**Kick-off: vertical stand for sequencing gels**

Sequencing laboratories that pour their own gels need a benchtop electrophoresis stand. It holds a glass gel sandwich upright between two buffer baths while an outside supply drives DNA down through the gel. We expect to sell 200 a year.

**Must fit**
- Sandwich: 366 mm wide, 430 mm high, 9.4 to 10.4 mm thick (two 4.8 mm plates and 0.4 mm spacers are typical). The rear plate is cut short at the top, so that the upper buffer reaches the gel.
- Our existing lift-out lower tank. It has two side bosses, 18.5 mm wide and 2.5 mm deep, 369 mm apart over their round ends and centred 39.5 mm ahead of the sandwich's rear face. It also has two 3.2 mm locating holes 346 mm apart, 78 mm behind that face.
- Leads with shrouded 4 mm sockets, 55 mm long: nose 9 mm diameter by 22 mm, grip 13.5 mm.

**Targets**
- Up to 3 kV DC and 60 W, insulated to IEC 61010-1. Glass reaches 55 °C.
- Lanes must run alike: no more than 3 °C difference across the gel's width.
- Upper bath: at least 400 ml, sealed to the glass without grease or tape.
- Glass changed without tools. No hand force above 60 N.
- With the upper bath open, at least 30 mm clear behind the front glass for a pipette.
- Neither bath may be opened while its own lead is connected.
- Spent upper buffer drains through a valve into a waste bottle carried on the stand.
- Within 530 mm wide, 190 mm deep and 530 mm high in every working position, for a shelved bench.
- At most 7 kg without glass and tank, since one person moves it.

**Money**
Works cost should be about 700 US dollars, with no more than 8,000 dollars for all tooling. Processes and suppliers are open.

---

**What the glass and the voltage ask for**

The sandwich has to be pressed flat at the back, sealed near the top and released by hand. Its thickness varies by 1 mm, so the clamps need give. Everything near the baths may stand at 3 kV, so the structure should insulate. Yet the gel must be even in temperature, and plastic and glass spread heat poorly.

Heights below are above the bench. Depths are from the sandwich's rear face.

**A metal plate held between plastic walls**

A 6 mm aluminium plate behind the glass evens out the heat. Along its plane it conducts 167 × 0.006 = 1.0 W/K, against about 0.01 W/K for 9.6 mm of glass. A 10 mm plate would conduct more, but adds 1.4 kg to a 6 kg stand and breaks the 7 kg limit.

The plate also serves as the cross member. It sits in grooves in two 19 mm PVC uprights, each on a PVC foot. Aluminium uprights would be stiffer, but at 0.53 litre each they add about 1.4 kg in all, and they bring bare metal to the leads. PVC wins on both counts.

The plate is powder coated, with its long edges rounded to 2 mm so that the coat stays thick beside the baths. Four M4 screws of glass-filled polyamide hold it from behind. A 5 mm ABS panel covers its back on 1 mm foam tape. Over a 30 °C rise the panel outgrows the plate by 57 × 10⁻⁶ × 381 × 30 = 0.65 mm, which the tape takes in shear.

**Clamps that roll onto the glass**

A plain rubber pad pushed over the glass would drag. At 135 N and a friction of about 0.8 that is 108 N, well over the 60 N limit. So each of four sliders carries a latex-sleeved roller that climbs the glass edge.

The slider passes through the upright and travels 25 mm. Pushed in, its roller's axis stands 7 mm inside the glass edge. Drawn out, the slider clears the glass by 6.5 mm. Two M3 screws through its slots keep it captive.

The free gap behind the roller is 8.6 mm. With 0.3 mm of play taken up, a 10 mm sandwich flattens the rubber by 1.1 mm, for an estimated 80 N. The range is 25 to 135 N on sandwiches of 9.4 to 10.4 mm. The force returns through the plate, which bears on the rear wall of its groove. The upper rollers, at 428 mm, stand level with the seal and have to take its push.

**Bringing the bath to the glass**

The upper bath must press on the short rear glass and, above it, on the long front one, 5.2 mm further forward. The seal needs 0.5 mm of squeeze besides, and about 0.1 mm is lost in play, so the bath has to travel 5.8 mm.

Two M5 thumbscrews would need 5.8 / 0.8 = 7 turns each. Two eccentric cams do it in 210 degrees. Each is a 22 mm acetal disc with 3 mm of throw, in an upright slot in the tray's end, and gives 2 × 3 × sin 105° = 5.8 mm. The slot takes up the cam's rise while flanges guide the tray in the uprights. The slot's upper end stops the cam 15 degrees past dead centre, where the seal's push cannot turn it back.

At 100 N a side the overhung shaft loads its bush with 170 N in all. With a friction of 0.2, the cam's rim and the shaft need (100 × 11 + 170 × 4) × 0.2 = 356 N mm. That is 13 N at 28 mm up the lever.

The gasket is soft silicone, with two ribs 0.6 mm wide and 2 mm high round the bath's mouth. Along the bottom, cross ribs divide the space between them, so that a leak there stays in one cell. Thicker legs reach over the short glass to the long one.

**Two lids that guard the leads**

A flat flap hinged at the front of the feet would fall outward some 70 mm and break the 190 mm depth. The lower lid is therefore a curved strip on two cheeks, turning about a pivot above the feet, and stays within their length. A ball plunger holds it shut.

The upper lid curves over the whole bath and turns back on the cam bushes. It opens only 56 degrees, but its edge then stands 35 mm behind the long glass.

Both leads enter through the right upright. The cheek of an open lid blocks its lead hole, and a fitted lead passes through the cheek and keeps the lid shut. The upper lead also lies over the right lever and blocks its return.

**Wire and drain**

The platinum electrode leaves over the rim to a terminal in a dry well, so no wall is pierced for it. A gutter falls to a central drain. Hose and quarter-turn valve lead to a bottle in a dish on the back panel.

**Making 200 a year on a small tooling budget**

A mould for a tray 407 mm long over its flanges would swallow the tooling money. The tray is milled from an ABS block, with corner radii that suit long cutters. Uprights and feet are milled from 19 mm PVC slab, hence their round inside corners and groove ends. Plate, panel, window and cheeks are laser-cut. Lids are laser-cut acrylic, bent hot to one radius each. Cams, levers and sliders are milled, and shafts, bushes and roller cores turned. The special tools are the gasket mould, the dish's vacuum-forming tool, and simple bending forms and drill jigs.

Screws, pins, ball plunger, terminal, wire, valve, barb, hose and tape are bought.

**Closing the frame round the bath**

1. Fit wire, terminal, window, gasket and barb to the tray, and tape the panel to the plate.
2. Pin the cams to their shafts and set them in the tray's slots. Lower the cemented upper lid over the bare shafts.
3. Press bushes and stop pins into the uprights, and screw on the feet.
4. Close both uprights onto plate, tray and shafts, then fit the plate screws.
5. Add levers, clamps, lower lid, plunger, drain and bottle dish.

**Check against the brief**

- Tank and leads: met for the sizes given, with recesses 19 × 3 mm and 370 mm over their ends, 3 mm dowels 346 mm apart, and bores of 10 and 14 mm. The buyer must still confirm that the tank's plug sits 52 mm up and that the tank holds the rear plate's top at 429.2 to 430 mm.
- Sandwich: missed at 9.4 mm, to be tested at 10 and 10.4 mm. At 10 mm the rollers' estimated 80 N each only equals the seal's push. On 10.4 mm glass the gasket's fixed 5.2 mm step may press too lightly on the front plate: if the extra 0.4 mm lies behind that plate, 0.1 mm of squeeze is left. Its legs need more give. On 9.4 mm glass the rollers flatten by only 0.5 mm and press with about 25 N each, against the seal's 80 N a side, so the glass lifts off the top of the plate. Each roller needs a soft spring that keeps it near 110 N at every thickness, above the 100 N a side allowed for the seal, and perhaps a thicker slider.
- 3 kV to IEC 61010-1: missed. It rests on the plate's coat, which can be touched beside the glass and, from behind, along the plate's bottom edge. Both places need fixed insulating covers that hold 3 kV without the coat and clear the rollers. A plain strip on the 12 mm of plate beside the glass is not surely enough: it leaves a joint at the glass edge only as deep as the strip is thick, and the rollers pass 8.6 mm in front of the plate. The distance that the standard asks for along such a joint has to be worked out, and the covers shaped to give it.
- 3 °C across the gel: to be tested, as is the hold of clamps and seal at 55 °C.
- Upper bath: met for volume, about 440 ml (at least 400) filled to 12 mm below the rim. The seal is to be tested.
- No tools: met, with hand levers and sliders. The 60 N limit is to be tested. The worst case is a clamp on 10.4 mm glass: wall reactions of 270 + 135 N at a greased friction of 0.12 give 49 N, and the roller's own drag comes on top. Sprung rollers must start nearer the plate to press on 9.4 mm glass, so their steeper climb onto 10.4 mm glass may pass 60 N and must be tested too. The instructions have the clamps go in and out as opposite pairs, so that the stand is not pushed over. One pushed alone tips with 49 × 0.428 = 21 N m, as much as 9.7 kg of stand and glass resist; sprung rollers cut this only to 330 × 0.12 × 0.428 = 17 N m, drag and climb apart. So the feet must be widened too: at 520 mm overall they resist 9.7 × 9.81 × 0.26 = 25 N m.
- Pipette opening: met, 35 mm against 30.
- Lids and leads: missed. A fitted lead does keep its own lid shut, but nothing locks the left lever or the upper clamps, and each can spill live buffer: the shut upper lid must lock them all. How it reaches them past the uprights has to be worked out. Each lid also bars only its own lead, so the supply must be off before either is opened, and both lids must be laser-engraved to say so. A rigid yoke must join both leads, so that they come out together. Its path has to be worked out too, since the right lever lies close under the upper lead.
- Drain: the valve and its 4 mm waterway are met. The bottle is missed: there is only about 155 mm between dish and outlet, and a tall bottle leans on the panel before it sits flat. The planned 150 mm one would lean 150 × sin 15° = 39 mm, with about 21 mm free. The dish must tilt less and sit lower, then be tested.
- Size: met as drawn, 479 × 172 × 481 mm with the clamps drawn out, against 530 × 190 × 530.
- Mass: met as drawn, about 6 kg against 7. The parts still to come must keep within both limits.
- Cost: not costed, so the 700 and 8,000 dollars need quotes before release. Stock slab, the milled tray and a few simple tools serve it.

The model that follows has no sprung rollers, plate covers, lead yoke, lever and clamp locks or engraving on the lids yet. Its release waits for all five, for the changes to gasket, feet and dish, and for the tests, quotes and buyer's confirmation above.

design.py (build123d, millimetres) builds the pieces and their assembly, and ends with product, the parts list, where each made piece names the folder of its shop programs. Its other words: bodies: what moves as one, the first standing still; joins: how the copies of a body hold; joints: a tree, each at 0 in the pose drawn; flexible: thin and springy; stops: copies that meet at the end of a range; loops: pins that close a linkage; followers: pushed along until they touch; order: each copy with the way it comes from, and how far; show: about six seconds of the product at work; along: threaded on before the wire is fixed; tube: a soft hose that may be pinched shut; bends: pressed aside as the other moves; in_place: wound, tied or threaded where it sits; yearly: how many are made in a year; spec: the ratings, loads, sizes and flows of such a product. Part 1 of 2:

FILE: design.py
"""Vertical sequencing gel stand: roller clamps, a cam-driven upper bath and two interlocking lids.

The heat plate's face is y = 0. The glass, the lift-out lower tank and the leads are separate ware.
"""
from math import asin, cos, degrees, radians, sin, tan

from build123d import *


# Uprights; heights are above the bench
SLAB, EDGE_R, CORNER_R = 19, 3, 8.5
INNER = 195  # from the centre to each upright
MIDDLE, OUTER = INNER + SLAB / 2, INNER + SLAB
BASE_FRONT, BASE_BACK, BASE_TOP = -76, 83, 93
BOSS_FRONT, BOSS_TOP = -29, 213
WAIST_FRONT, WAIST_BACK = -10, 19
HEAD_BACK, HEAD_LOW, HEIGHT = 69, 376, 481
PLAY = 0.3  # in grooves and at pivots
TRAY_PLAY, LID_PLAY = 0.5, 0.8  # at each end, since tray and lids grow with heat and damp
PITCH = {3: 0.5, 4: 0.7, 5: 0.8}
RUN_OUT = 1.5  # of a tap past its screw, and of a drill past its tap

# Feet; x runs outward from the upright's inner face
FOOT_IN, FOOT_OUT, FOOT_FRONT, FOOT_BACK, FOOT_R, FOOT_EDGE = -28, 29, -83, 89, 4, 2
RECESS_END, RECESS_Y, RECESS_W, RECESS_DEEP = -10, -39.5, 19, 3  # takes a boss of the lower tank
DOWEL_AT, PIN_D = (-22, 78), 3
DOWEL_L, DOWEL_DEEP, PIN_SEAT = 30, 15, 2.95
FOOT_SCREWS, FOOT_SCREW_L, FOOT_HOLE, FOOT_BORE, FOOT_SINK = (-58, 65), 30, 5.5, 10, 6

# Heat plate and the insulating panel behind it
PLATE_T, PLATE_LOW, PLATE_TOP = 6, 86, 398.5
PLATE_EDGE = 2  # keeps the insulating coat at its full thickness next to both baths
PLATE_H = PLATE_TOP - PLATE_LOW
GROOVE_W, GROOVE_DEEP = PLATE_T + 2 * PLAY, 14.5
PLATE_W = 2 * (INNER + GROOVE_DEEP - PLAY)
PLATE_SCREWS, PLATE_SCREW_L, PLATE_HOLE, PLATE_BORE, PLATE_SINK = (128, 358), 12, 4.5, 7.5, 6.5  # insulating screws, at 0.25 N m
PANEL_W, PANEL_T = 381, 5
TAPE_X, TAPE_W, TAPE_L, TAPE_T = (-170, 0, 170), 25, 300, 1  # lets the panel grow on the warm plate
PANEL_BACK = PLATE_T + TAPE_T + PANEL_T

# Roller clamps; x runs outward from a slider's inner end
SLIDER_L, SLIDER_H, SLIDER_T, SLIDER_X, SLIDER_Y, SLIDER_Z = 50, 75, 12, 164.5, -18, (160, 428)
SLIDER_PLAY = 0.15  # runs on silicone grease; with the roller's play it takes 0.3 of the squeeze
STROKE, SLOT_W, SLOT_Z = 25, 4.5, 28.5
SLOT_X = MIDDLE - SLIDER_X - STROKE / 2
GUIDE_L, GUIDE_HOLE, GUIDE_BORE, GUIDE_SINK = 20, 3.4, 6.2, 3.2
SANDWICH = 10  # two 4.8 glass plates, 366 wide, and 0.4 spacers
SQUEEZE = 1.4  # a roller presses with 80 N, and with 25 to 135 N on sandwiches of 9.4 to 10.4
SLEEVE_D, SLEEVE_BORE, ROLLER_L, ROLLER_X = 13, 4, 28, 11.5  # latex tube, 35 Shore A
CORE_D, CORE_BORE, CORE_L, AXLE_D, AXLE_L = 5, 3.1, 30, 3, 45
ROLLER_D = 13.3  # the sleeve as stretched on its core; it is drawn unstretched
ROLLER_Y = -(SANDWICH - SQUEEZE + ROLLER_D / 2)
NEST_W, NEST_L, NEST_R, NEST_DEEP = 16, CORE_L + 2 * PLAY, 2.5, 10.5
RELIEF_W, RELIEF_L, RELIEF_DEEP = 15, 35, 13.5  # takes the withdrawn roller

# Upper tray; its y starts at its front, its z at its underside
TRAY_Y, TRAY_Z, TRAY_X, TRAY_D, TRAY_H = 7, 399, 186, 52, 54
FLANGE_T, FLANGE_R, TRACK_DEEP, TRACK_END = 6, 6, 9, 65.5
FLANGE_X = INNER + TRACK_DEEP - TRAY_PLAY
BATH_X, BATH_D, BATH_R, FLOOR, FLOOR_R = 164, 47, 13, 17, 6
GUTTER_X, GUTTER_DEEP = 150, 3
WINDOW_X, WINDOW_LOW, WINDOW_T, WINDOW_R, CEMENT = 162, 16, 3, 2.5, 0.2
SIGHT_X, SIGHT_LOW, SIGHT_R = 154, 23.5, 10
DRAIN_Y, DRAIN_D, DRAIN_PITCH = 16, 9.728, 0.907  # Rp1/8 port; the barb's taper thread seals in it with PTFE tape
BUMPER_X, BUMPER_Z, BUMPER_D, BUMPER_H = 174, 16, 10, 8

# Terminal and electrode, as on the tray. Buffer is filled to z = 42; the wire leaves over the rim, so no wall is pierced
PLUG_X, PLUG_Y, PLUG_Z, PLUG_WELL = 169.5, 45, 46, 10  # a dry well in the right end wall
PLUG_D, PLUG_L, PLUG_AF, PLUG_HEX, STUD_L, STUD_RUN_OUT, PLUG_WASHER = 4, 19, 5.5, 2, 6, 1, 0.5
WIRE_D, WIRE_HOLE, WIRE_SINK, RISER_X, NICK_W, NICK_DEEP = 0.25, 2, 4.5, 159.5, 4, 1
CHANNEL_X, CHANNEL_R, CHANNEL_W, CHANNEL_Z = 142, 15, 1.5, 15  # sinks the wire in the floor, out of a cloth's way
SPUR_Y = 40  # a spur of the gutter drains that channel

# Gasket, 20 Shore A; heights as on the tray. With the glass on the heat plate its ribs are squeezed 0.5, a quarter
# of their height, by 80 N a side; the rollers hold the glass down against 100 N a side
GASKET_LOW, GASKET_T, RIB_H, RIB_W, RIB_Z = 4.5, 2.7, 2, 0.6, (8, 14.5)
CROWN = 0.2
RIB_PITCH, RIB_COUNT, LEG_RIBS = 12.4, 26, (168, 176)
STEP_Z, STEP_H = 31, 5.2  # the short glass ends 0 to 0.8 under the step; the leg tops reach over it to the long one
RAMP_W, RAMP_ROOT, RAMP_TIP, RAMP_LEAD = 2, 2.5, 1, 0.5  # the cams wedge these ribs onto the short glass's top edge
WRAP_W, WRAP_H = 2.5, 12

# Cam drive; the levers seal by turning backward, and the upper lead then lies over the right one and locks it
AXIS_Y, AXIS_Z = 34, 434
THROW, SWING, CAM_D, CAM_T, CAM_X = 3, 105, 22, 13, 176.5  # stops 15 degrees past dead centre
CAM_SLOT_W, CAM_SLOT_DEEP = CAM_D + 0.1, 10.5
CAM_SLOT_LOW = AXIS_Z - TRAY_Z - THROW - CAM_D / 2 - 0.5
CAM_SLOT_TOP = AXIS_Z - TRAY_Z - THROW * cos(radians(SWING)) + CAM_D / 2  # the cam stops on this end
SHAFT_HOLE, SHAFT_D, SHAFT_L, CHAMFER = 8.05, 8, 52, 0.5  # bright h9 bar as sold
BUSH_SEAT, BUSH_D, BUSH_BORE, COLLAR_D, COLLAR_L = 12, 12.09, 8.15, 16, 5.3  # pressing closes the bore by 0.06
CAM_PIN_L, LEVER_PIN_L = 20, 24
LEVER_W, LEVER_T, LEVER_UP, LEVER_DOWN, LEVER_X = 19, 12, 31, 17, OUTER + 0.5
LEVER_BORE, LEVER_PIN_X = 16, 8  # the pin's hole runs right through, so that it can be punched out
SHAFT_PINS = (CAM_T / 2, LEVER_X + LEVER_PIN_X - CAM_X)

# Lids; angles run from the back (+y) over the top
UPPER_T, LOWER_T = 3, 5  # the narrow lower lid is thicker, to bear a hand at mid-span
UPPER_R, UPPER_SHIFT, UPPER_X = 37.5, 2.5, INNER - LID_PLAY  # shut, it is curved about a line just ahead of the cam axis
UPPER_FROM = degrees(asin((TRAY_Z + TRAY_H - AXIS_Z) / UPPER_R))  # both edges come down to the rim: 2 from the long glass, and behind the tray
UPPER_ARC = 180 - 2 * UPPER_FROM
UPPER_SWING = 56
DISC_R, CHEEK_GAP, UPPER_PORT = 28, 8.5, 10.5  # the gap passes the bare shaft; the port passes a shroud but no finger
STOP_R, STOP_L, STOP_DEEP, STOP_SLOT = 21, 12, 8, 4  # a pin in each upright ends the swing both ways
LOWER_R, LOWER_FROM, LOWER_ARC, LOWER_SWING = 53, 133, 50, 54  # shuts to 3 from the glass
FINGER_R, FINGER_DEEP = 48, 7
PIVOT_Y, PIVOT_Z = -23, 36
SHOULDER_D, SHOULDER_L, PIVOT_D, PIVOT_L = 5, 6, 4, 8  # shoulder screws, tight on steel washers
SHIM_T = 0.8  # locates the left cheek; the right one floats
TOE_R, HEEL_R = 5, 40
LOWER_X = INNER - LID_PLAY - LOWER_T
PIVOT_X = INNER - LID_PLAY
PIVOT_THREAD = PIVOT_X + PIVOT_L - INNER
PORT_R, PORT_ANGLE, PORT_D = 36.5, 80, 13
DETENT_R, DETENT_ANGLE = 42, 40  # a ball plunger in the left upright holds the lid shut against 8 N
PLUNGER_D, PLUNGER_L, PLUNGER_GAP, BALL_D, BALL_STROKE, DIMPLE_D, DIMPLE_HOLE = 5, 12, 0.2, 3, 0.9, 2.4, 1.5
LEAD_BORE, GRIP_BORE, GRIP_SINK = 10, 14, 16  # for a shrouded 4 mm socket, 55 long: nose to 9 x 22, grip to 13.5

# Drain, and a dish for a flat 600 ml waste bottle, 100 x 48 x 150
BLOCK_W, BLOCK_H, BLOCK_T, BLOCK_BEVEL = 59, 33, 4, 3
BLOCK_TAPE, BLOCK_Y = 50, PANEL_BACK + TAPE_T  # the tape is slit to get at the valve's screws
VALVE_Y, VALVE_Z, VALVE_D, VALVE_L, VALVE_NECK = 28.5, 311, 22, 34, 16
VALVE_SCREWS, VALVE_SCREW_L, VALVE_THREAD, BLOCK_SINK = (-6.5, 6.5), 10, 8, 6.8
BARB_D, BARB_ROOT, BARB_L, WATERWAY, HEX_AF, HEX_H = 7, 6, 21, 4, 12, 6
HOSE_D, HOSE_BORE = 9, 6
DISH_W, DISH_D, DISH_H, DISH_R, DISH_WALL, DISH_DRAFT = 114, 65, 29, 6, 1.65, 3
DISH_Z, DISH_TILT = 135, 15
WEDGE_W, WEDGE_H, WEDGE_TIP = 100, 20, 1

# Worked out from the above
TRAY_TRAVEL = THROW * sin(radians(SWING))
UPPER_LEAD = (TRAY_Y + PLUG_Y - TRAY_TRAVEL, TRAY_Z + PLUG_Z)
LOWER_LEAD = (PIVOT_Y + PORT_R * cos(radians(PORT_ANGLE - LOWER_SWING)), PIVOT_Z + PORT_R * sin(radians(PORT_ANGLE - LOWER_SWING)))
VALVE_SEAT = BLOCK_Y + BLOCK_T - VALVE_Y
GUIDES_Z = [z + dz for z in SLIDER_Z for dz in (-SLOT_Z, SLOT_Z)]
DETENT_AT = (PIVOT_Y + DETENT_R * cos(radians(DETENT_ANGLE)), PIVOT_Z + DETENT_R * sin(radians(DETENT_ANGLE)))
STOP_AT = (AXIS_Y - STOP_R, AXIS_Z)
WELL_X = PLUG_X - PLUG_WASHER - WIRE_D
STUD_THREAD = WELL_X - PLUG_X + STUD_L
EYE_X, EYE_R = WELL_X + WIRE_D / 2, 3 / 2 + WIRE_D / 2
WIRE_Y = PLUG_Y - EYE_R
WEDGE_ANGLE = DISH_TILT + DISH_DRAFT
WEDGE_BUTT = WEDGE_TIP + WEDGE_H * tan(radians(WEDGE_ANGLE))

X, Y, Z = Vector(1, 0, 0), Vector(0, 1, 0), Vector(0, 0, 1)
ON_END = (Align.CENTER, Align.CENTER, Align.MIN)


def rod(at, along, d, length, mode=Mode.ADD):
    with Locations(Plane(at, z_dir=along)):
        Cylinder(d / 2, length, align=ON_END, mode=mode)


def bore(at, along, d, depth):
    rod(at, along, d, depth, Mode.SUBTRACT)


def tapped(at, along, d, reach, run_out=RUN_OUT):
    """A blind metric thread for a screw whose tip goes as far as reach."""
    bore(at, along, d, reach + run_out)
    bore(at, along, d - PITCH[d], reach + 2 * run_out)


def pad(u0, u1, v0, v1, r=0):
    with BuildSketch(mode=Mode.PRIVATE) as s:
        with Locations(((u0 + u1) / 2, (v0 + v1) / 2)):
            Rectangle(abs(u1 - u0), abs(v1 - v0))
        if r:
            fillet(s.vertices(), r)
    return s.sketch


def slot(u, v, length, width, angle=0):
    with BuildSketch(mode=Mode.PRIVATE) as s:
        with Locations((u, v)):
            SlotOverall(length, width, rotation=angle)
    return s.sketch


def side_outline(sole):
    with BuildSketch(mode=Mode.PRIVATE) as s:
        Polygon((BASE_FRONT, sole), (BASE_BACK, sole), (BASE_BACK, BASE_TOP), (WAIST_BACK, BASE_TOP), (WAIST_BACK, HEAD_LOW),
                (HEAD_BACK, HEAD_LOW), (HEAD_BACK, HEIGHT), (BOSS_FRONT, HEIGHT), (BOSS_FRONT, HEAD_LOW), (WAIST_FRONT, HEAD_LOW),
                (WAIST_FRONT, BOSS_TOP), (BOSS_FRONT, BOSS_TOP), (BOSS_FRONT, BASE_TOP), (BASE_FRONT, BASE_TOP), align=None)
        fillet([v for v in s.vertices() if v.Y > sole + 1], CORNER_R)
    return s.sketch


# Outlines of the upright, in (y, z)
UPRIGHT = side_outline(SLAB)
OPENINGS = [slot(SLIDER_Y, z, SLIDER_H + PLAY, SLIDER_T + SLIDER_PLAY, 90) for z in SLIDER_Z]
RELIEFS = [pad(ROLLER_Y - RELIEF_W / 2, ROLLER_Y + RELIEF_W / 2, z - RELIEF_L / 2, z + RELIEF_L / 2, 3) for z in SLIDER_Z]
GROOVE = slot(PLATE_T - GROOVE_W / 2, PLATE_LOW + PLATE_H / 2, PLATE_H + GROOVE_W + 2 * PLAY, GROOVE_W, 90)
TRACK = slot((TRACK_END + 1) / 2, TRAY_Z + (FLANGE_T + PLAY) / 2, TRACK_END - 1, FLANGE_T + PLAY)
# of the foot, in (x, y)
FOOT = pad(FOOT_IN, FOOT_OUT, FOOT_FRONT, FOOT_BACK, FOOT_R)
RECESS = slot(FOOT_IN, RECESS_Y, 2 * (RECESS_END - FOOT_IN), RECESS_W)
# of the slider, in (x, z)
SLOTS = [slot(SLOT_X, z, STROKE + PIN_D + 0.2, SLOT_W) for z in (-SLOT_Z, SLOT_Z)]
NEST = pad(ROLLER_X - NEST_W / 2, ROLLER_X + NEST_W / 2, -NEST_L / 2, NEST_L / 2, NEST_R)
AXLE_SEAT = slot(ROLLER_X, 0, AXLE_L + AXLE_D, AXLE_D + 0.05, 90)
AXLE_DEEP = SLIDER_Y + SLIDER_T / 2 - ROLLER_Y + AXLE_D / 2
# of the lever
LEVER = pad(-LEVER_DOWN, LEVER_UP, -LEVER_T / 2, LEVER_T / 2, 1)
# and of the tray
BATH = pad(-BATH_X, BATH_X, -BATH_R - 1, BATH_D, BATH_R)
REBATE = pad(-WINDOW_X, WINDOW_X, WINDOW_LOW, TRAY_H + SIGHT_R, WINDOW_R)
SIGHT = pad(-SIGHT_X, SIGHT_X, SIGHT_LOW, TRAY_H + SIGHT_R + 2, SIGHT_R)
CAM_SLOT = slot(AXIS_Y - TRAY_Y, (CAM_SLOT_LOW + CAM_SLOT_TOP) / 2, CAM_SLOT_TOP - CAM_SLOT_LOW, CAM_SLOT_W, 90)


def upright():
    """What both uprights share, with the inner face on x = 0."""
    with BuildPart() as p:
        extrude(Plane.YZ * UPRIGHT, SLAB)
        fillet([e for f in p.faces().filter_by(Axis.X) for e in f.edges() if e.center().Z > SLAB + 1], EDGE_R)
        for outlines, depth in ((OPENINGS, SLAB), (RELIEFS, RELIEF_DEEP), (GROOVE, GROOVE_DEEP), (TRACK, TRACK_DEEP)):
            with BuildSketch(Plane.YZ):
                add(outlines)
            extrude(amount=depth, mode=Mode.SUBTRACT)
        bore((0, AXIS_Y, AXIS_Z), X, BUSH_SEAT, SLAB)
        bore((0, *STOP_AT), X, PIN_SEAT, STOP_DEEP)
        tapped((0, PIVOT_Y, PIVOT_Z), X, PIVOT_D, PIVOT_THREAD)
        for z in GUIDES_Z:
            mouth = (SLAB / 2, BOSS_FRONT, z)
            bore(mouth, Y, GUIDE_BORE, GUIDE_SINK)
            bore(mouth, Y, GUIDE_HOLE, SLIDER_Y - BOSS_FRONT)
            tapped(mouth, Y, 3, GUIDE_SINK + GUIDE_L)
            bore(mouth, Y, 3 - PITCH[3], -BOSS_FRONT)  # leaves no skin at the plate groove
        for z in PLATE_SCREWS:
            bore((SLAB / 2, WAIST_BACK, z), -Y, PLATE_BORE, PLATE_SINK)
            bore((SLAB / 2, WAIST_BACK, z), -Y, PLATE_HOLE, WAIST_BACK - PLATE_T / 2)
        for y in FOOT_SCREWS:
            tapped((SLAB / 2, y, SLAB), Z, 5, FOOT_SINK + FOOT_SCREW_L - SLAB)
    return p.part


def make_left_upright():
    with BuildPart() as p:
        add(upright().mirror(Plane.YZ))
        bore((0, *DETENT_AT), -X, PLUNGER_D, SLAB)
    return p.part


def make_right_upright():
    with BuildPart() as p:
        add(upright())
        bore((0, *UPPER_LEAD), X, GRIP_BORE, SLAB)
        bore((0, *LOWER_LEAD), X, LEAD_BORE, SLAB)
        bore((SLAB, *LOWER_LEAD), -X, GRIP_BORE, GRIP_SINK)
    return p.part


def make_right_foot():
    with BuildPart() as p:
        extrude(FOOT, SLAB)
        fillet(p.edges().group_by(Axis.Z)[-1], FOOT_EDGE)
        extrude(Pos(Z=SLAB) * RECESS, -RECESS_DEEP, mode=Mode.SUBTRACT)
        bore((*DOWEL_AT, SLAB), -Z, PIN_SEAT, DOWEL_DEEP)
        for y in FOOT_SCREWS:
            bore((SLAB / 2, y, 0), Z, FOOT_HOLE, SLAB)
            bore((SLAB / 2, y, 0), Z, FOOT_BORE, FOOT_SINK)
    return p.part


def make_left_foot():
    return make_right_foot().mirror(Plane.YZ)


def make_heat_plate():
    with BuildPart() as p:
        extrude(pad(-PLATE_W / 2, PLATE_W / 2, 0, PLATE_H), PLATE_T)
        fillet(p.edges().filter_by(Axis.X), PLATE_EDGE)
        with Locations([(x, z - PLATE_LOW) for x in (-MIDDLE, MIDDLE) for z in PLATE_SCREWS]):
            Hole(4 / 2)
    return p.part


def make_back_panel():
    with BuildPart() as p:
        extrude(pad(-PANEL_W / 2, PANEL_W / 2, 0, PLATE_H), PANEL_T)
    return p.part


def make_slider():
    back = Plane.XZ.offset(-SLIDER_T / 2)
    with BuildPart() as p:
        with BuildSketch(Plane.YZ):
            SlotOverall(SLIDER_H, SLIDER_T, rotation=90)
        extrude(amount=SLIDER_L)
        for outlines, depth in ((SLOTS, SLIDER_T), (NEST, NEST_DEEP), (AXLE_SEAT, AXLE_DEEP)):
            with BuildSketch(back):
                add(outlines)
            extrude(amount=depth, mode=Mode.SUBTRACT)
    return p.part


def ring(d, hole, length):
    with BuildPart() as p:
        Cylinder(d / 2, length, align=ON_END)
        Hole(hole / 2)
    return p.part


def make_roller_core():
    return ring(CORE_D, CORE_BORE, CORE_L)


def make_roller_sleeve():
    return ring(SLEEVE_D, SLEEVE_BORE, ROLLER_L)


def make_tray():
    with BuildPart() as bath:
        extrude(Pos(Z=FLOOR) * BATH, TRAY_H)
        fillet(bath.edges().group_by(Axis.Z)[0], FLOOR_R)
    back = Plane.XZ.offset(-TRAY_D)
    with BuildPart() as p:
        with BuildSketch(back) as front:
            add([pad(-TRAY_X, TRAY_X, 0, TRAY_H), pad(-FLANGE_X, FLANGE_X, 0, FLANGE_T)])
            fillet([v for v in front.vertices().group_by(Axis.Y)[1] if abs(v.X) < INNER], FLANGE_R)
        extrude(amount=TRAY_D)
        add(bath.part, mode=Mode.SUBTRACT)
        extrude(back * REBATE, WINDOW_T, mode=Mode.SUBTRACT)
        extrude(back * SIGHT, SIGHT_R, mode=Mode.SUBTRACT)
        bore((0, DRAIN_Y, 0), Z, DRAIN_D, FLOOR + 1)
        for s in (-1, 1):
            bore((s, DRAIN_Y, FLOOR + FLOOR_R - GUTTER_DEEP), (s * GUTTER_X, 0, GUTTER_DEEP), 2 * FLOOR_R, GUTTER_X + 2)
            extrude(Plane.YZ.offset(s * TRAY_X) * CAM_SLOT, -s * CAM_SLOT_DEEP, mode=Mode.SUBTRACT)
        spur = (0, SPUR_Y, FLOOR + FLOOR_R - GUTTER_DEEP)
        bore(spur, -Y, 2 * FLOOR_R, SPUR_Y - DRAIN_Y - 2)
        with Locations(Plane(spur, z_dir=Y)):
            Sphere(FLOOR_R, mode=Mode.SUBTRACT)
        with BuildSketch(Plane.XZ.offset(-WIRE_Y)), Locations((0, CHANNEL_Z + CHANNEL_R)):
            SlotCenterToCenter(2 * CHANNEL_X, 2 * CHANNEL_R)
        extrude(amount=CHANNEL_W / 2, both=True, mode=Mode.SUBTRACT)
        with BuildSketch(Plane.XY.offset(TRAY_H)):
            SlotCenterPoint((RISER_X, WIRE_Y), (EYE_X, WIRE_Y), NICK_W)
        extrude(amount=-NICK_DEEP, mode=Mode.SUBTRACT)
        bore((EYE_X, WIRE_Y, TRAY_H), -Z, WIRE_HOLE, WIRE_SINK)
        bore((WELL_X, PLUG_Y, PLUG_Z), X, PLUG_WELL, TRAY_X - WELL_X)
        tapped((WELL_X, PLUG_Y, PLUG_Z), -X, 3, STUD_THREAD, STUD_RUN_OUT)
    return p.part


def make_window():
    with BuildPart() as p:
        with BuildSketch() as s:
            add(pad(CEMENT - WINDOW_X, WINDOW_X - CEMENT, 0, TRAY_H - WINDOW_LOW))
            fillet(s.vertices().group_by(Axis.Y)[0], WINDOW_R)
        extrude(amount=WINDOW_T)
    return p.part


def make_gasket():
    """Lies on its back, ribs up."""
    tips = GASKET_T + RIB_H
    top = tips + STEP_H
    with BuildPart() as p:
        with BuildSketch():
            add(pad(-TRAY_X, TRAY_X, GASKET_LOW, TRAY_H))
            add(pad(-BATH_X, BATH_X, FLOOR, 2 * TRAY_H, FLOOR_R), mode=Mode.SUBTRACT)
        extrude(amount=GASKET_T)
        with BuildSketch():  # two sealing ribs, and cross ribs that confine a leak to one cell
            for x, z in zip(reversed(LEG_RIBS), RIB_Z):
                add(pad(-x - RIB_W / 2, x + RIB_W / 2, z - RIB_W / 2, TRAY_H))
                add(pad(-x + RIB_W / 2, x - RIB_W / 2, z + RIB_W / 2, TRAY_H), mode=Mode.SUBTRACT)
            with Locations((0, RIB_Z[1])):
                Rectangle(2 * LEG_RIBS[1], RIB_W)
            with Locations((0, sum(RIB_Z) / 2)), GridLocations(RIB_PITCH, 0, RIB_COUNT, 1):
                Rectangle(RIB_W, RIB_Z[1] - RIB_Z[0])
        extrude(amount=WRAP_H)
        with BuildSketch(Plane.XZ):
            with BuildLine():
                crown = ThreePointArc((-BATH_X, tips), (0, tips + CROWN), (BATH_X, tips))
                Polyline(crown @ 1, (TRAY_X, tips), (TRAY_X, 0), (-TRAY_X, 0), (-TRAY_X, tips), crown @ 0)
            make_face()
        extrude(amount=-TRAY_H, mode=Mode.INTERSECT)
        for s in (-1, 1):
            extrude(pad(s * BATH_X, s * TRAY_X, STEP_Z, TRAY_H), top)
            extrude(pad(s * (TRAY_X - WRAP_W), s * TRAY_X, GASKET_LOW, TRAY_H), WRAP_H)
        with BuildSketch(*(Plane.YZ.offset(s * x) for s in (-1, 1) for x in LEG_RIBS)):
            Polygon((STEP_Z - RAMP_ROOT, 0), (STEP_Z, 0), (STEP_Z, top), (STEP_Z - RAMP_TIP + RAMP_LEAD, top),
                    (STEP_Z - RAMP_TIP, top - RAMP_LEAD), align=None)
        extrude(amount=RAMP_W / 2, both=True)
    return p.part


def make_cam():
    """Turns about z; its throw points along x."""
    with BuildPart() as p:
        rod((THROW, 0, 0), Z, CAM_D, CAM_T)
        chamfer(p.edges().group_by(Axis.Z)[0], CHAMFER)
        Hole(SHAFT_HOLE / 2)
        bore((THROW - CAM_D / 2, 0, CAM_T / 2), X, PIN_D, CAM_D)
    return p.part


def make_shaft():
    with BuildPart() as p:
        Cylinder(SHAFT_D / 2, SHAFT_L, align=ON_END)
        chamfer(p.edges().filter_by(GeomType.CIRCLE), CHAMFER)
        for z in SHAFT_PINS:
            bore((-SHAFT_D, 0, z), X, PIN_D, 2 * SHAFT_D)
    return p.part


def make_bush():
    """The collar, on which the upper lid turns, lies below z = 0."""
    with BuildPart() as p:
        Cylinder(BUSH_D / 2, SLAB, align=ON_END)
        chamfer(p.edges().group_by(Axis.Z)[-1], CHAMFER)
        rod((0, 0, 0), -Z, COLLAR_D, COLLAR_L)
        Hole(BUSH_BORE / 2)
    return p.part


def make_lever():
    """Turns about z; its long end points along x."""
    with BuildPart() as p:
        extrude(LEVER, LEVER_W)
        chamfer(p.edges().group_by(Axis.Z)[-1], CHAMFER)
        bore((0, 0, 0), Z, SHAFT_HOLE, LEVER_BORE)
        bore((-LEVER_DOWN, 0, LEVER_PIN_X), X, PIN_D, LEVER_DOWN + LEVER_UP)
    return p.part


def shell(radius, wall, arc, half):
    """A strip along x, curved from +y toward +z at this inside radius."""
    with BuildPart() as p:
        revolve(pad(-half, half, radius, radius + wall), Axis.X, arc)
    return p.part


def make_upper_lid():
    return shell(UPPER_R, UPPER_T, UPPER_ARC, UPPER_X)


def make_upper_cheek():
    """Drawn shut, when its port frees the lead hole."""
    spare = degrees((STOP_SLOT - PIN_D) / 2 / STOP_R)
    with BuildPart() as p:
        with BuildSketch():
            with BuildLine():
                rim = CenterArc((-UPPER_SHIFT, 0), UPPER_R, UPPER_FROM, UPPER_ARC)
                Polyline(rim @ 1, (0, -DISC_R), rim @ 0)
            make_face()
            Circle(DISC_R)
            Circle((COLLAR_D + PLAY) / 2, mode=Mode.SUBTRACT)
            add(pad(-CHEEK_GAP / 2, CHEEK_GAP / 2, -2 * DISC_R, 0), mode=Mode.SUBTRACT)
            with BuildLine(mode=Mode.PRIVATE):
                swing = CenterArc((0, 0), STOP_R, 180 + spare, UPPER_SWING - 2 * spare)
            SlotArc(swing, STOP_SLOT, mode=Mode.SUBTRACT)
            with Locations(Vector(UPPER_LEAD) - Vector(AXIS_Y, AXIS_Z)):
                Circle(UPPER_PORT / 2, mode=Mode.SUBTRACT)
        extrude(amount=UPPER_T)
    return p.part


def make_lower_lid():
    with BuildPart() as p:
        add(shell(LOWER_R - LOWER_T, LOWER_T, LOWER_ARC, LOWER_X))
        with Locations(Rot(X=degrees(2 / 3 * FINGER_DEEP / (LOWER_R - LOWER_T / 2)))):  # finger notch, square to the sheet
            bore((0, 0, FINGER_DEEP / 3 - FINGER_R), Y, 2 * FINGER_R, 2 * LOWER_R)
    return p.part


def make_lower_cheek():
    """Drawn open. One flat lies on the foot when the lid is open, the other when it is shut."""
    with BuildPart() as p:
        with BuildSketch() as s:
            Circle(LOWER_R)
            for angle in (0, LOWER_SWING):
                add(pad(-LOWER_R, LOWER_R, -2 * LOWER_R, SLAB - PIVOT_Z), rotation=angle, mode=Mode.SUBTRACT)
            fillet(s.vertices().sort_by_distance((0, 0, 0))[0], HEEL_R)
            fillet(s.vertices().sort_by_distance((0, 0, 0))[-2:], TOE_R)
            Circle((SHOULDER_D + PLAY) / 2, mode=Mode.SUBTRACT)
            with PolarLocations(PORT_R, 1, PORT_ANGLE):
                Circle(PORT_D / 2, mode=Mode.SUBTRACT)
        extrude(amount=LOWER_T)
        with PolarLocations(DETENT_R, 1, DETENT_ANGLE + LOWER_SWING), Locations(Rot(X=180)):
            CounterSinkHole(DIMPLE_HOLE / 2, DIMPLE_D / 2, counter_sink_angle=90)
    return p.part


def make_valve_block():
    with BuildPart() as p:
        Box(BLOCK_W, BLOCK_H, BLOCK_T, align=ON_END)
        chamfer(p.edges().group_by(Axis.Z)[-1], BLOCK_BEVEL)
        with Locations([Plane((0, y, 0), z_dir=-Z) for y in VALVE_SCREWS]):
            CounterSinkHole(GUIDE_HOLE / 2, BLOCK_SINK / 2, counter_sink_angle=90)
    return p.part


def dish_form(inset):
    """The dish's outside, or with inset its inside; the rim lies on z = 0."""
    with BuildPart() as p:
        with BuildSketch():
            RectangleRounded(DISH_W - 2 * inset, DISH_D - 2 * inset, DISH_R - inset)
        extrude(amount=inset - DISH_H, taper=DISH_DRAFT)
        fillet(p.edges().group_by(Axis.Z)[0], DISH_R - 2 - inset)
    return p.part


def make_dish():
    with BuildPart() as p:
        add(dish_form(0))
        add(dish_form(DISH_WALL), mode=Mode.SUBTRACT)
    return p.part


def make_dish_wedge():
    with BuildPart() as p:
        with BuildSketch(Plane.YZ):
            Polygon((0, 0), (0, -WEDGE_H), (WEDGE_BUTT, -WEDGE_H), (WEDGE_TIP, 0), align=None)
        extrude(amount=WEDGE_W / 2, both=True)
    return p.part


# Bought parts

def make_cap_screw(d, length):
    head, key = {3: (5.5, 2.5), 4: (7, 3), 5: (8.5, 4)}[d]
    with BuildPart() as p:
        rod((0, 0, 0), -Z, d, length)
        rod((0, 0, 0), Z, head, d)
        with BuildSketch(Plane.XY.offset(d)):
            RegularPolygon(key / 2, 6, major_radius=False)
        extrude(amount=-0.55 * d, mode=Mode.SUBTRACT)
    return p.part


def make_pivot_screw():
    """The shoulder seats on z = 0."""
    with BuildPart() as p:
        rod((0, 0, 0), -Z, PIVOT_D, PIVOT_L)
        add(Pos(Z=SHOULDER_L) * make_cap_screw(SHOULDER_D, SHOULDER_L))
    return p.part


def make_plunger_body():
    """The nose lies on z = 0."""
    with BuildPart() as p:
        rod((0, 0, 0), -Z, PLUNGER_D, PLUNGER_L)
        chamfer(p.edges().filter_by(GeomType.CIRCLE), 0.4)
        bore((0, 0, 0), -Z, BALL_D + 0.1, 7)
        with Locations((0, 0, -PLUNGER_L)):
            Box(PLUNGER_D, 0.8, 1.8, mode=Mode.SUBTRACT)
    return p.part


def make_valve_screw():
    with BuildPart() as p:
        rod((0, 0, 0), -Z, 3, VALVE_SCREW_L)
        Cone(1.5, 3.36, 1.86, align=(Align.CENTER, Align.CENTER, Align.MAX))
    return p.part


def make_pin(length, d=PIN_D, slotted=False):
    with BuildPart() as p:
        Cylinder(d / 2, length, align=ON_END)
        chamfer(p.edges().filter_by(GeomType.CIRCLE), 0.3)
        if slotted:
            Hole(0.9)
            Box(0.36, d, length, align=(Align.CENTER, Align.MAX, Align.MIN), mode=Mode.SUBTRACT)
    return p.part


def make_bumper():
    with BuildPart() as p:
        Cylinder(BUMPER_D / 2, BUMPER_H - BUMPER_D / 2, align=ON_END)
        with Locations((0, 0, BUMPER_H - BUMPER_D / 2)):
            Sphere(BUMPER_D / 2, arc_size1=0, align=ON_END)
    return p.part


def make_terminal():
    """A 4 mm plug on a hexagon with an M3 stud."""
    with BuildPart() as p:
        with BuildSketch():
            RegularPolygon(PLUG_AF / 2, 6, major_radius=False)
        extrude(amount=PLUG_HEX)
        rod((0, 0, PLUG_HEX), Z, PLUG_D, PLUG_L)
        fillet(p.edges().group_by(Axis.Z)[-1], 1)
        rod((0, 0, 0), -Z, 3, STUD_L)
    return p.part


def make_electrode():
    """Along the channel, up the end wall, over the rim and down into the well, where the terminal's washer clamps its eye."""
    low, high, sweep_r = CHANNEL_Z + WIRE_D / 2, TRAY_H - NICK_DEEP + WIRE_D, RISER_X - CHANNEL_X
    with BuildPart() as p:
        with BuildLine():
            run = Line((-CHANNEL_X, WIRE_Y, low), (CHANNEL_X, WIRE_Y, low))
            rise = TangentArc(run @ 1, (RISER_X, WIRE_Y, low + sweep_r), tangent=X)
            FilletPolyline(rise @ 1, (RISER_X, WIRE_Y, high), (EYE_X, WIRE_Y, high), (EYE_X, WIRE_Y, PLUG_Z), radius=0.5)
            ThreePointArc((EYE_X, WIRE_Y, PLUG_Z), (EYE_X, PLUG_Y + EYE_R, PLUG_Z), (EYE_X, PLUG_Y, PLUG_Z + EYE_R))
        with BuildSketch(Plane(run @ 0, z_dir=X)):
            Circle(WIRE_D / 2)
        sweep()
    return p.part


def hose_tail():
    """Four barbs for a 6 mm hose, from z = 0 up."""
    pitch = (BARB_L - 3) / 4
    teeth = [(d / 2, 3 + k * pitch) for k in range(4) for d in (BARB_ROOT, BARB_D)]
    with BuildPart() as p:
        with BuildSketch(Plane.XZ):
            Polygon((0, 0), (BARB_ROOT / 2, 0), *teeth, (BARB_ROOT / 2 - 0.2, BARB_L), (0, BARB_L), align=None)
        revolve(axis=Axis.Z)
    return p.part


def make_drain_barb():
    with BuildPart() as p:
        with BuildSketch():
            RegularPolygon(HEX_AF / 2, 6, major_radius=False)
        extrude(amount=HEX_H)
        rod((0, 0, 0), -Z, DRAIN_D, 10)
        add(Pos(Z=HEX_H) * hose_tail())
        Hole(WATERWAY / 2)
    return p.part


def make_hose():
    """From the valve's tail at the origin up to the tray's."""
    grip, shift = BARB_L - 1, TRAY_Y + DRAIN_Y - VALVE_Y
    top = TRAY_Z - HEX_H - VALVE_Z - VALVE_L / 2 - 2
    with BuildPart() as p:
        with BuildLine(Plane.YZ):
            Line((0, 0), (0, grip))
            bend = TangentArc((0, grip), (shift / 2, top / 2), tangent=(0, 1))
            TangentArc(bend @ 1, (shift, top - grip), tangent=bend % 1)
            Line((shift, top - grip), (shift, top))
        with BuildSketch():
            Circle(HOSE_D / 2)
            Circle(HOSE_BORE / 2, mode=Mode.SUBTRACT)
        sweep()
    return p.part


def make_valve_body():
    """The waterway runs along z, the stem along y."""
    with BuildPart() as p:
        Cylinder(VALVE_D / 2, VALVE_L)
        rod((0, 0, VALVE_L / 2), -Z, VALVE_D + 0.8, 3)  # end cap
        for turn in (0, 180):
            add(Rot(X=turn) * Pos(Z=VALVE_L / 2) * hose_tail())
        rod((0, VALVE_SEAT, 0), Y, 20, VALVE_NECK - VALVE_SEAT)
        bore((0, VALVE_NECK, 0), -Y, 16, 4)
        bore((0, -5, 0), Y, 9, VALVE_D)
        Hole(WATERWAY / 2)
        for z in VALVE_SCREWS:
            bore((0, VALVE_SEAT, z), Y, 3, VALVE_THREAD)
    return p.part


def make_valve_handle():
    """Plug, stem, handle and its screw, drawn shut."""
    with BuildPart() as p:
        rod((0, -5, 0), Y, 8.96, VALVE_D)
        bore((-VALVE_D / 2, 0, 0), X, WATERWAY, VALVE_D)
        rod((0, VALVE_NECK - 3, 0), Y, 11, 14)
        with BuildSketch(Plane.XZ.offset(-VALVE_NECK - 1)) as s:
            Polygon((0, 4), (-28, 2.5), (-28, -2.5), (0, -4), align=None)
            fillet(s.vertices().group_by(Axis.X)[0], 2)
        extrude(amount=-8)
        rod((0, VALVE_NECK + 11, 0), Y, 5.5, 1)
        with Locations((0, VALVE_NECK + 12, 0)):
            for turn in (0, 90):
                Box(3.4, 2, 0.8, rotation=(0, turn, 0), mode=Mode.SUBTRACT)
    return p.part


SIDES = (-1, 1)
CLAMPS = [(-1, SLIDER_Z[0], 0), (-1, SLIDER_Z[1], 0), (1, SLIDER_Z[0], 0), (1, SLIDER_Z[1], 4)]  # side, height, drawn out by


def facing(at, along, x_dir=None):
    return Location(Plane(origin=at, x_dir=x_dir, z_dir=along))


def on_axis(s, x, x_dir=Z):
    """On the cam axis of side s, pointing outward."""
    return facing((s * x, AXIS_Y, AXIS_Z), s * X, x_dir)


def at_rollers(length):
    return [Pos(s * (SLIDER_X + out + ROLLER_X), ROLLER_Y, z - length / 2) for s, z, out in CLAMPS]

if __name__ == "__main__":
    slider, core, sleeve, axle = make_slider(), make_roller_core(), make_roller_sleeve(), make_pin(AXLE_L, AXLE_D)
    dish_place = Pos(0, PANEL_BACK + WEDGE_TIP, DISH_Z) * Rot(X=DISH_TILT) * Pos(Y=DISH_D / 2)
    lid_open = Pos(0, AXIS_Y, AXIS_Z) * Rot(X=-UPPER_SWING)
    assembly = Compound(children=[
        Pos(X=-INNER) * make_left_upright(),  # Left upright-1
        Pos(X=INNER) * make_right_upright(),  # Right upright-1
        Pos(X=-INNER) * make_left_foot(),  # Left foot-1
        Pos(X=INNER) * make_right_foot(),  # Right foot-1
        *[Pos(s * (INNER + DOWEL_AT[0]), DOWEL_AT[1], SLAB - DOWEL_DEEP) * make_pin(DOWEL_L) for s in SIDES],  # Tank dowel
        *[facing((s * MIDDLE, y, FOOT_SINK), -Z) * make_cap_screw(5, FOOT_SCREW_L) for s in SIDES for y in FOOT_SCREWS],  # Foot screw
        facing((0, PLATE_T, PLATE_LOW), -Y, X) * make_heat_plate(),  # Heat plate-1
        *[Pos(x, PLATE_T + TAPE_T / 2, PLATE_LOW + PLATE_H / 2) * Box(TAPE_W, TAPE_T, TAPE_L) for x in TAPE_X],  # Panel tape
        facing((0, PANEL_BACK, PLATE_LOW), -Y, X) * make_back_panel(),  # Back panel-1
        *[facing((s * MIDDLE, WAIST_BACK - PLATE_SINK, z), Y) * make_cap_screw(4, PLATE_SCREW_L) for s in SIDES for z in PLATE_SCREWS],  # Plate screw
        *[facing((s * (SLIDER_X + out), SLIDER_Y, z), s * Z, s * X) * slider for s, z, out in CLAMPS],  # Slider
        *[place * axle for place in at_rollers(AXLE_L)],  # Roller axle
        *[place * core for place in at_rollers(CORE_L)],  # Roller core
        *[place * sleeve for place in at_rollers(ROLLER_L)],  # Roller sleeve
        *[facing((s * MIDDLE, BOSS_FRONT + GUIDE_SINK, z), -Y) * make_cap_screw(3, GUIDE_L) for s in SIDES for z in GUIDES_Z],  # Guide screw
        Pos(0, TRAY_Y, TRAY_Z) * make_tray(),  # Tray-1
        facing((0, TRAY_Y + TRAY_D, TRAY_Z + WINDOW_LOW), -Y, X) * make_window(),  # Window-1
        facing((0, TRAY_Y, TRAY_Z), -Y, X) * make_gasket(),  # Gasket-1
        *[facing((s * BUMPER_X, TRAY_Y + TRAY_D, TRAY_Z + BUMPER_Z), Y) * make_bumper() for s in SIDES],  # Bumper
        facing((PLUG_X, TRAY_Y + PLUG_Y, TRAY_Z + PLUG_Z), X) * make_terminal(),  # Terminal-1
        facing((PLUG_X, TRAY_Y + PLUG_Y, TRAY_Z + PLUG_Z), -X) * ring(7, 3.2, PLUG_WASHER),  # Terminal washer-1
        Pos(0, TRAY_Y, TRAY_Z) * make_electrode(),  # Electrode-1
        *[on_axis(s, CAM_X, -Z) * make_cam() for s in SIDES],  # Cam
        *[on_axis(s, CAM_X) * make_shaft() for s in SIDES],  # Shaft
        *[on_axis(s, INNER) * make_bush() for s in SIDES],  # Bush
        *[on_axis(s, LEVER_X) * make_lever() for s in SIDES],  # Lever
        *[Pos(s * (CAM_X + CAM_T / 2), AXIS_Y, AXIS_Z - THROW - CAM_PIN_L / 2) * make_pin(CAM_PIN_L, slotted=True) for s in SIDES],  # Cam pin
        *[Pos(s * (LEVER_X + LEVER_PIN_X), AXIS_Y, AXIS_Z - LEVER_PIN_L / 2) * make_pin(LEVER_PIN_L, slotted=True) for s in SIDES],  # Lever pin
        lid_open * Pos(Y=-UPPER_SHIFT) * Rot(X=UPPER_FROM) * make_upper_lid(),  # Upper lid-1
        *[lid_open * facing((x, 0, 0), X, Y) * make_upper_cheek() for x in (-UPPER_X, UPPER_X - UPPER_T)],  # Upper cheek
        *[facing((s * (INNER + STOP_DEEP), *STOP_AT), -s * X) * make_pin(STOP_L) for s in SIDES],  # Stop pin
        Pos(0, PIVOT_Y, PIVOT_Z) * Rot(LOWER_FROM + LOWER_ARC, 180, 0) * make_lower_lid(),  # Lower lid-1
        *[facing((x, PIVOT_Y, PIVOT_Z), X, Y) * make_lower_cheek() for x in (-LOWER_X - LOWER_T, LOWER_X)],  # Lower cheek
        *[facing((s * PIVOT_X, PIVOT_Y, PIVOT_Z), -s * X) * make_pivot_screw() for s in SIDES],  # Pivot screw
        *[facing((s * INNER, PIVOT_Y, PIVOT_Z), -s * X) * ring(9, 4.3, LID_PLAY) for s in SIDES],  # Pivot washer
        facing((-LOWER_X, PIVOT_Y, PIVOT_Z), X) * ring(10, 5.3, SHIM_T),  # Pivot shim-1
        facing((-PIVOT_X - PLUNGER_GAP, *DETENT_AT), X) * make_plunger_body(),  # Plunger body-1
        Pos(-PIVOT_X - BALL_D / 2, *DETENT_AT) * Sphere(BALL_D / 2),  # Plunger ball-1
        facing((0, TRAY_Y + DRAIN_Y, TRAY_Z), -Z, X) * make_drain_barb(),  # Drain barb-1
        Pos(0, VALVE_Y, VALVE_Z + VALVE_L / 2 + 1) * make_hose(),  # Hose-1
        Pos(0, VALVE_Y, VALVE_Z) * make_valve_body(),  # Valve body-1
        Pos(0, VALVE_Y, VALVE_Z) * make_valve_handle(),  # Valve handle-1
        Pos(0, BLOCK_Y - TAPE_T / 2, VALVE_Z) * Box(BLOCK_TAPE, TAPE_T, TAPE_W),  # Block tape-1
        facing((0, BLOCK_Y, VALVE_Z), Y, X) * make_valve_block(),  # Valve block-1
        *[facing((0, BLOCK_Y, VALVE_Z + z), -Y) * make_valve_screw() for z in VALVE_SCREWS],  # Valve screw
        Pos(0, PANEL_BACK, DISH_Z) * make_dish_wedge(),  # Dish wedge-1
        dish_place * make_dish(),  # Dish-1
    ])


def made(material, finish, *names):
    return {name: {"folder": name.lower().replace(" ", "_"), "material": material, "finish": finish} for name in names}


def thread(d, pitch, length):
    return [{"male": True, "d": d, "pitch": pitch, "from": [0, 0, 0], "to": [0, 0, -length]}]


def put(*copies, way=None, travel=60):
    return {"put": list(copies), **({"from": list(way), "travel": travel} if way else {})}


def group(name, first, *steps):
    return {"group": name, "steps": [put(first), *steps]}


def joint(name, kind, at, axis, limits=None, on="frame", **more):
    return {"name": name, "type": kind, "on": on, "moves": name, "at": list(at), "axis": list(axis), **({"range": limits} if limits else {}), **more}


def act(name, moved, grip, at, by, curve):
    return {"act": name, "joint": moved, "from": curve[0][0], "to": curve[-1][0], "grip": grip, "at": at,
            "hold": "Left upright-1", "by": by, "curve": curve, "source": "worked"}


def on_arc(x, y, z, radius, angle):
    return [x, y + radius * cos(radians(angle)), z + radius * sin(radians(angle))]


HANDS = [(1, -1, "Left"), (2, 1, "Right")]
UPPER_GRIP = on_arc(*on_arc(0, AXIS_Y, AXIS_Z, UPPER_SHIFT, 180 - UPPER_SWING), UPPER_R + UPPER_T / 2, UPPER_FROM + UPPER_ARC - UPPER_SWING)
LOWER_GRIP = on_arc(FINGER_R, PIVOT_Y, PIVOT_Z, LOWER_R - LOWER_T / 2, LOWER_FROM + LOWER_ARC)
SLIDER_GRIP = [-SLIDER_X, SLIDER_Y, SLIDER_Z[0]]
LEVER_GRIP = {n: [s * (LEVER_X + LEVER_W / 2), AXIS_Y, AXIS_Z + LEVER_UP - 3] for n, s, _ in HANDS}
DETENT = ["Plunger ball-1", "Lower cheek-1"]
DETENT_LOAD = ["Plunger ball-1", DETENT]  # the sprung ball of the bought plunger, which climbs out of the dimple and drags on the cheek
ROLLER_LOAD = [["Slider-1", "Left upright-1"], "back pressure of the gel sandwich on the roller"]
GASKET_LOAD = {n: [[f"Cam-{n}", "Tray-1"], "back pressure of the gel sandwich on the gasket"] for n in (1, 2)}
WHITE, CREAM = "#e9e7e1 plastic", "#ddd3ae plastic"
NUMBERED = list(enumerate(CLAMPS, 1))
TAPES = [f"Panel tape-{n}" for n, _ in enumerate(TAPE_X, 1)]
VALVE = {"bought": "quarter-turn plug valve, PP, barbs for 6 mm hose, 120 N mm", "material": "PP", "finish": "black plastic"}
STAINLESS = {"material": "stainless steel 316", "finish": "stainless steel"}
SPRUNG = {**STAINLESS, "material": "stainless spring steel 301", "flexible": True}
PLUNGER = {"bought": "ball plunger M5 x 12, slot, stainless, with locking patch, 6 to 12 N", **STAINLESS}
TAPE = {"material": "foam", "finish": "white plastic"}

product = {
    "name": "Vertical sequencing gel electrophoresis stand",
    "yearly": 200,
    "pieces": {
        **made("PVC", WHITE, "Left upright", "Right upright", "Left foot", "Right foot", "Slider"),
        **made("aluminium 6061-T6", "#dcdedf paint", "Heat plate"),
        **made("ABS", CREAM, "Back panel", "Lever", "Dish", "Dish wedge"),
        **made("ABS", "#efc95c plastic", "Tray"),
        **made("ABS", WHITE, "Valve block"),
        **made("acetal (POM)", WHITE, "Roller core", "Cam", "Bush"),
        **made("rubber NR", "#c9a35a rubber", "Roller sleeve"),
        **made("silicone", "#2f6f9f rubber", "Gasket"),
        **made("stainless steel 303", "stainless steel", "Shaft"),
        **made("acrylic", "clear", "Window", "Upper lid", "Upper cheek", "Lower lid", "Lower cheek"),
        "Tank dowel": {"bought": f"half-length grooved pin ISO 8745 3 x {DOWEL_L}, stainless", **STAINLESS, "grams": 1.7},
        "Stop pin": {"bought": f"half-length grooved pin ISO 8745 3 x {STOP_L}, stainless", **STAINLESS, "grams": 0.7},
        "Roller axle": {"bought": f"ISO2338 {AXLE_D}x{AXLE_L}", **STAINLESS},
        "Foot screw": {"bought": f"ISO4762 M5x{FOOT_SCREW_L}", **STAINLESS},
        "Plate screw": {"bought": f"ISO4762 M4x{PLATE_SCREW_L} of glass-filled polyamide", "material": "PA6-GF30", "finish": "black plastic"},
        "Guide screw": {"bought": f"ISO4762 M3x{GUIDE_L} with nylon locking patch", **STAINLESS},
        "Valve screw": {"bought": f"ISO10642 M3x{VALVE_SCREW_L}", **STAINLESS},
        "Pivot screw": {"bought": f"shoulder screw {SHOULDER_D} x {SHOULDER_L}, M{PIVOT_D}, stainless, with nylon locking patch", **STAINLESS, "grams": 3.4,
                        "threads": thread(PIVOT_D, PITCH[PIVOT_D], PIVOT_L)},
        "Pivot washer": {"bought": "ISO7089 M4", **STAINLESS},
        "Pivot shim": {"bought": f"plastic washer 5.3 x 10 x {SHIM_T}, nylon", "material": "PA6", "finish": "white plastic", "grams": 0.05},
        "Plunger body": {**PLUNGER, "grams": 1.4, "threads": thread(PLUNGER_D, PITCH[PLUNGER_D], PLUNGER_L)},
        "Plunger ball": {**PLUNGER, "grams": 0.1},
        "Terminal washer": {"bought": "ISO7089 M3", **STAINLESS},
        "Panel tape": {"bought": f"double-sided acrylic foam tape {TAPE_W} x {TAPE_T}, 90 C", **TAPE, "grams": 5},
        "Block tape": {"bought": f"double-sided acrylic foam tape {TAPE_W} x {TAPE_T}, 90 C, {BLOCK_TAPE} long", **TAPE, "grams": 1},
        "Cam pin": {"bought": f"slotted spring pin ISO 8752 3 x {CAM_PIN_L}, stainless", **SPRUNG, "grams": 0.7},
        "Lever pin": {"bought": f"slotted spring pin ISO 8752 3 x {LEVER_PIN_L}, stainless", **SPRUNG, "grams": 0.8},
        "Bumper": {"bought": "self-adhesive domed bumper 10 x 8", "material": "rubber PU", "finish": "clear", "grams": 0.6},
        "Terminal": {"bought": "4 mm banana plug terminal, M3 stud, gold plated", "material": "brass", "finish": "gold", "grams": 3, "threads": thread(3, PITCH[3], STUD_L)},
        "Electrode": {"bought": "platinum wire 0.25 mm", "material": "platinum", "finish": "chrome", "flexible": True},
        "Drain barb": {"bought": "hose barb fitting R1/8 taper thread with PTFE tape, hose 6 mm, straight, PP", "material": "PP", "finish": "white plastic", "grams": 2, "threads": thread(DRAIN_D, DRAIN_PITCH, 10)},
        "Hose": {"bought": f"silicone hose {HOSE_BORE} x {HOSE_D}", "material": "silicone", "finish": "clear", "grams": 3, "flexible": True, "tube": HOSE_D},
        "Valve body": {**VALVE, "grams": 15, "threads": [{"male": False, "d": 3, "pitch": PITCH[3], "from": [0, VALVE_SEAT, z], "to": [0, VALVE_SEAT + VALVE_THREAD, z]} for z in VALVE_SCREWS]},
        "Valve handle": {**VALVE, "grams": 4},
    },
    "bodies": {
        "frame": ["Heat plate-1"],
        "tray": ["Tray-1", "Window-1", "Gasket-1", "Bumper-1", "Bumper-2", "Terminal-1", "Terminal washer-1", "Electrode-1", "Drain barb-1"],
        **{f"lever {n}": [f"{piece}-{n}" for piece in ("Lever", "Shaft", "Cam", "Cam pin", "Lever pin")] for n in (1, 2)},
        **{f"clamp {n}": [f"Slider-{n}", f"Roller axle-{n}"] for n, _ in NUMBERED},
        **{f"roller {n}": [f"Roller core-{n}", f"Roller sleeve-{n}"] for n, _ in NUMBERED},
        "upper lid": ["Upper lid-1", "Upper cheek-1", "Upper cheek-2"],
        "lower lid": ["Lower lid-1", "Lower cheek-1", "Lower cheek-2"],
        "detent": ["Plunger ball-1"],
        "valve": ["Valve handle-1"],
    },
    "joins": [
        *[[tape, copy, "glue"] for tape in TAPES for copy in ("Heat plate-1", "Back panel-1")],
        *[["Block tape-1", copy, "glue"] for copy in ("Valve block-1", "Back panel-1")],
        ["Dish wedge-1", "Back panel-1", "glue"], ["Dish-1", "Dish wedge-1", "glue"],
        *[[copy, "Tray-1", "glue"] for copy in ("Window-1", "Bumper-1", "Bumper-2")],
        ["Gasket-1", "Tray-1", "glue"],  # its whole back, with RTV silicone on primer
        ["Electrode-1", "Terminal-1", "tie"], ["Electrode-1", "Tray-1", "glue"],  # five dabs of RTV silicone in the channel, one in the nick
        ["Hose-1", "Valve body-1", "press"],  # its other end is pressed on the drain barb and goes with the tray
        *[join for n, _, hand in HANDS for join in (
            [f"Tank dowel-{n}", f"{hand} foot-1", "press"], [f"Bush-{n}", f"{hand} upright-1", "press"], [f"Stop pin-{n}", f"{hand} upright-1", "press"],
            [f"Cam pin-{n}", f"Cam-{n}", "press"], [f"Cam pin-{n}", f"Shaft-{n}", "press"],
            [f"Lever pin-{n}", f"Lever-{n}", "press"], [f"Lever pin-{n}", f"Shaft-{n}", "press"],
            [f"Upper cheek-{n}", "Upper lid-1", "glue"], [f"Lower cheek-{n}", "Lower lid-1", "glue"])],
        *[join for n, _ in NUMBERED for join in (  # the load seats the axle; a dab of RTV silicone at each tip peels out when a sleeve is renewed
            [f"Roller axle-{n}", f"Slider-{n}", "glue"], [f"Roller sleeve-{n}", f"Roller core-{n}", "press"])],
    ],
    "joints": [
        *[joint(f"lever {n}", "hinge", (s * MIDDLE, AXIS_Y, AXIS_Z), -X, [-SWING, SWING]) for n, s, _ in HANDS],  # the gasket holds them past centre once the glass is in
        joint("tray", "slide", (0, AXIS_Y, TRAY_Z), -Y, [-THROW, THROW]),
        *[joint(f"clamp {n}", "slide", (s * MIDDLE, SLIDER_Y, z), s * X, [-out, STROKE - out]) for n, (s, z, out) in NUMBERED],
        *[joint(f"roller {n}", "hinge", place.position, Z, on=f"clamp {n}") for n, place in enumerate(at_rollers(0), 1)],
        joint("upper lid", "hinge", (0, AXIS_Y, AXIS_Z), X, [0, UPPER_SWING], holds_by="hand"),  # its weight keeps it on either stop
        joint("lower lid", "hinge", (0, PIVOT_Y, PIVOT_Z), -X, [0, LOWER_SWING], holds_by=DETENT),
        joint("detent", "slide", (-PIVOT_X, *DETENT_AT), X, [-PLUNGER_GAP, BALL_STROKE - PLUNGER_GAP]),
        joint("valve", "hinge", (0, VALVE_Y, VALVE_Z), -Y, [0, 90]),
    ],
    "loops": [{"type": "slot", "between": ["tray", f"lever {n}"], "at": [s * (CAM_X + CAM_SLOT_DEEP / 2), AXIS_Y, AXIS_Z - THROW],
               "axis": [1, 0, 0], "along": [0, 0, 1]} for n, s, _ in HANDS],
    "stops": [
        *[{"joint": f"clamp {n}", "at": at - out, "between": [f"Slider-{n}", f"Guide screw-{2 * n}"]} for n, (_, _, out) in NUMBERED for at in (0, STROKE)],
        *[{"joint": f"lever {n}", "at": at, "between": [f"Cam-{n}", "Tray-1"]} for n in (1, 2) for at in (-SWING, SWING)],
        *[{"joint": "upper lid", "at": at, "between": ["Upper cheek-1", "Stop pin-1"]} for at in (0, UPPER_SWING)],
        *[{"joint": "lower lid", "at": at, "between": ["Lower cheek-1", "Left foot-1"]} for at in (0, LOWER_SWING)],
    ],
    "followers": [{"joint": "detent", "between": DETENT, "toward": 1}],
    "bends": [["Hose-1", "Drain barb-1"]],
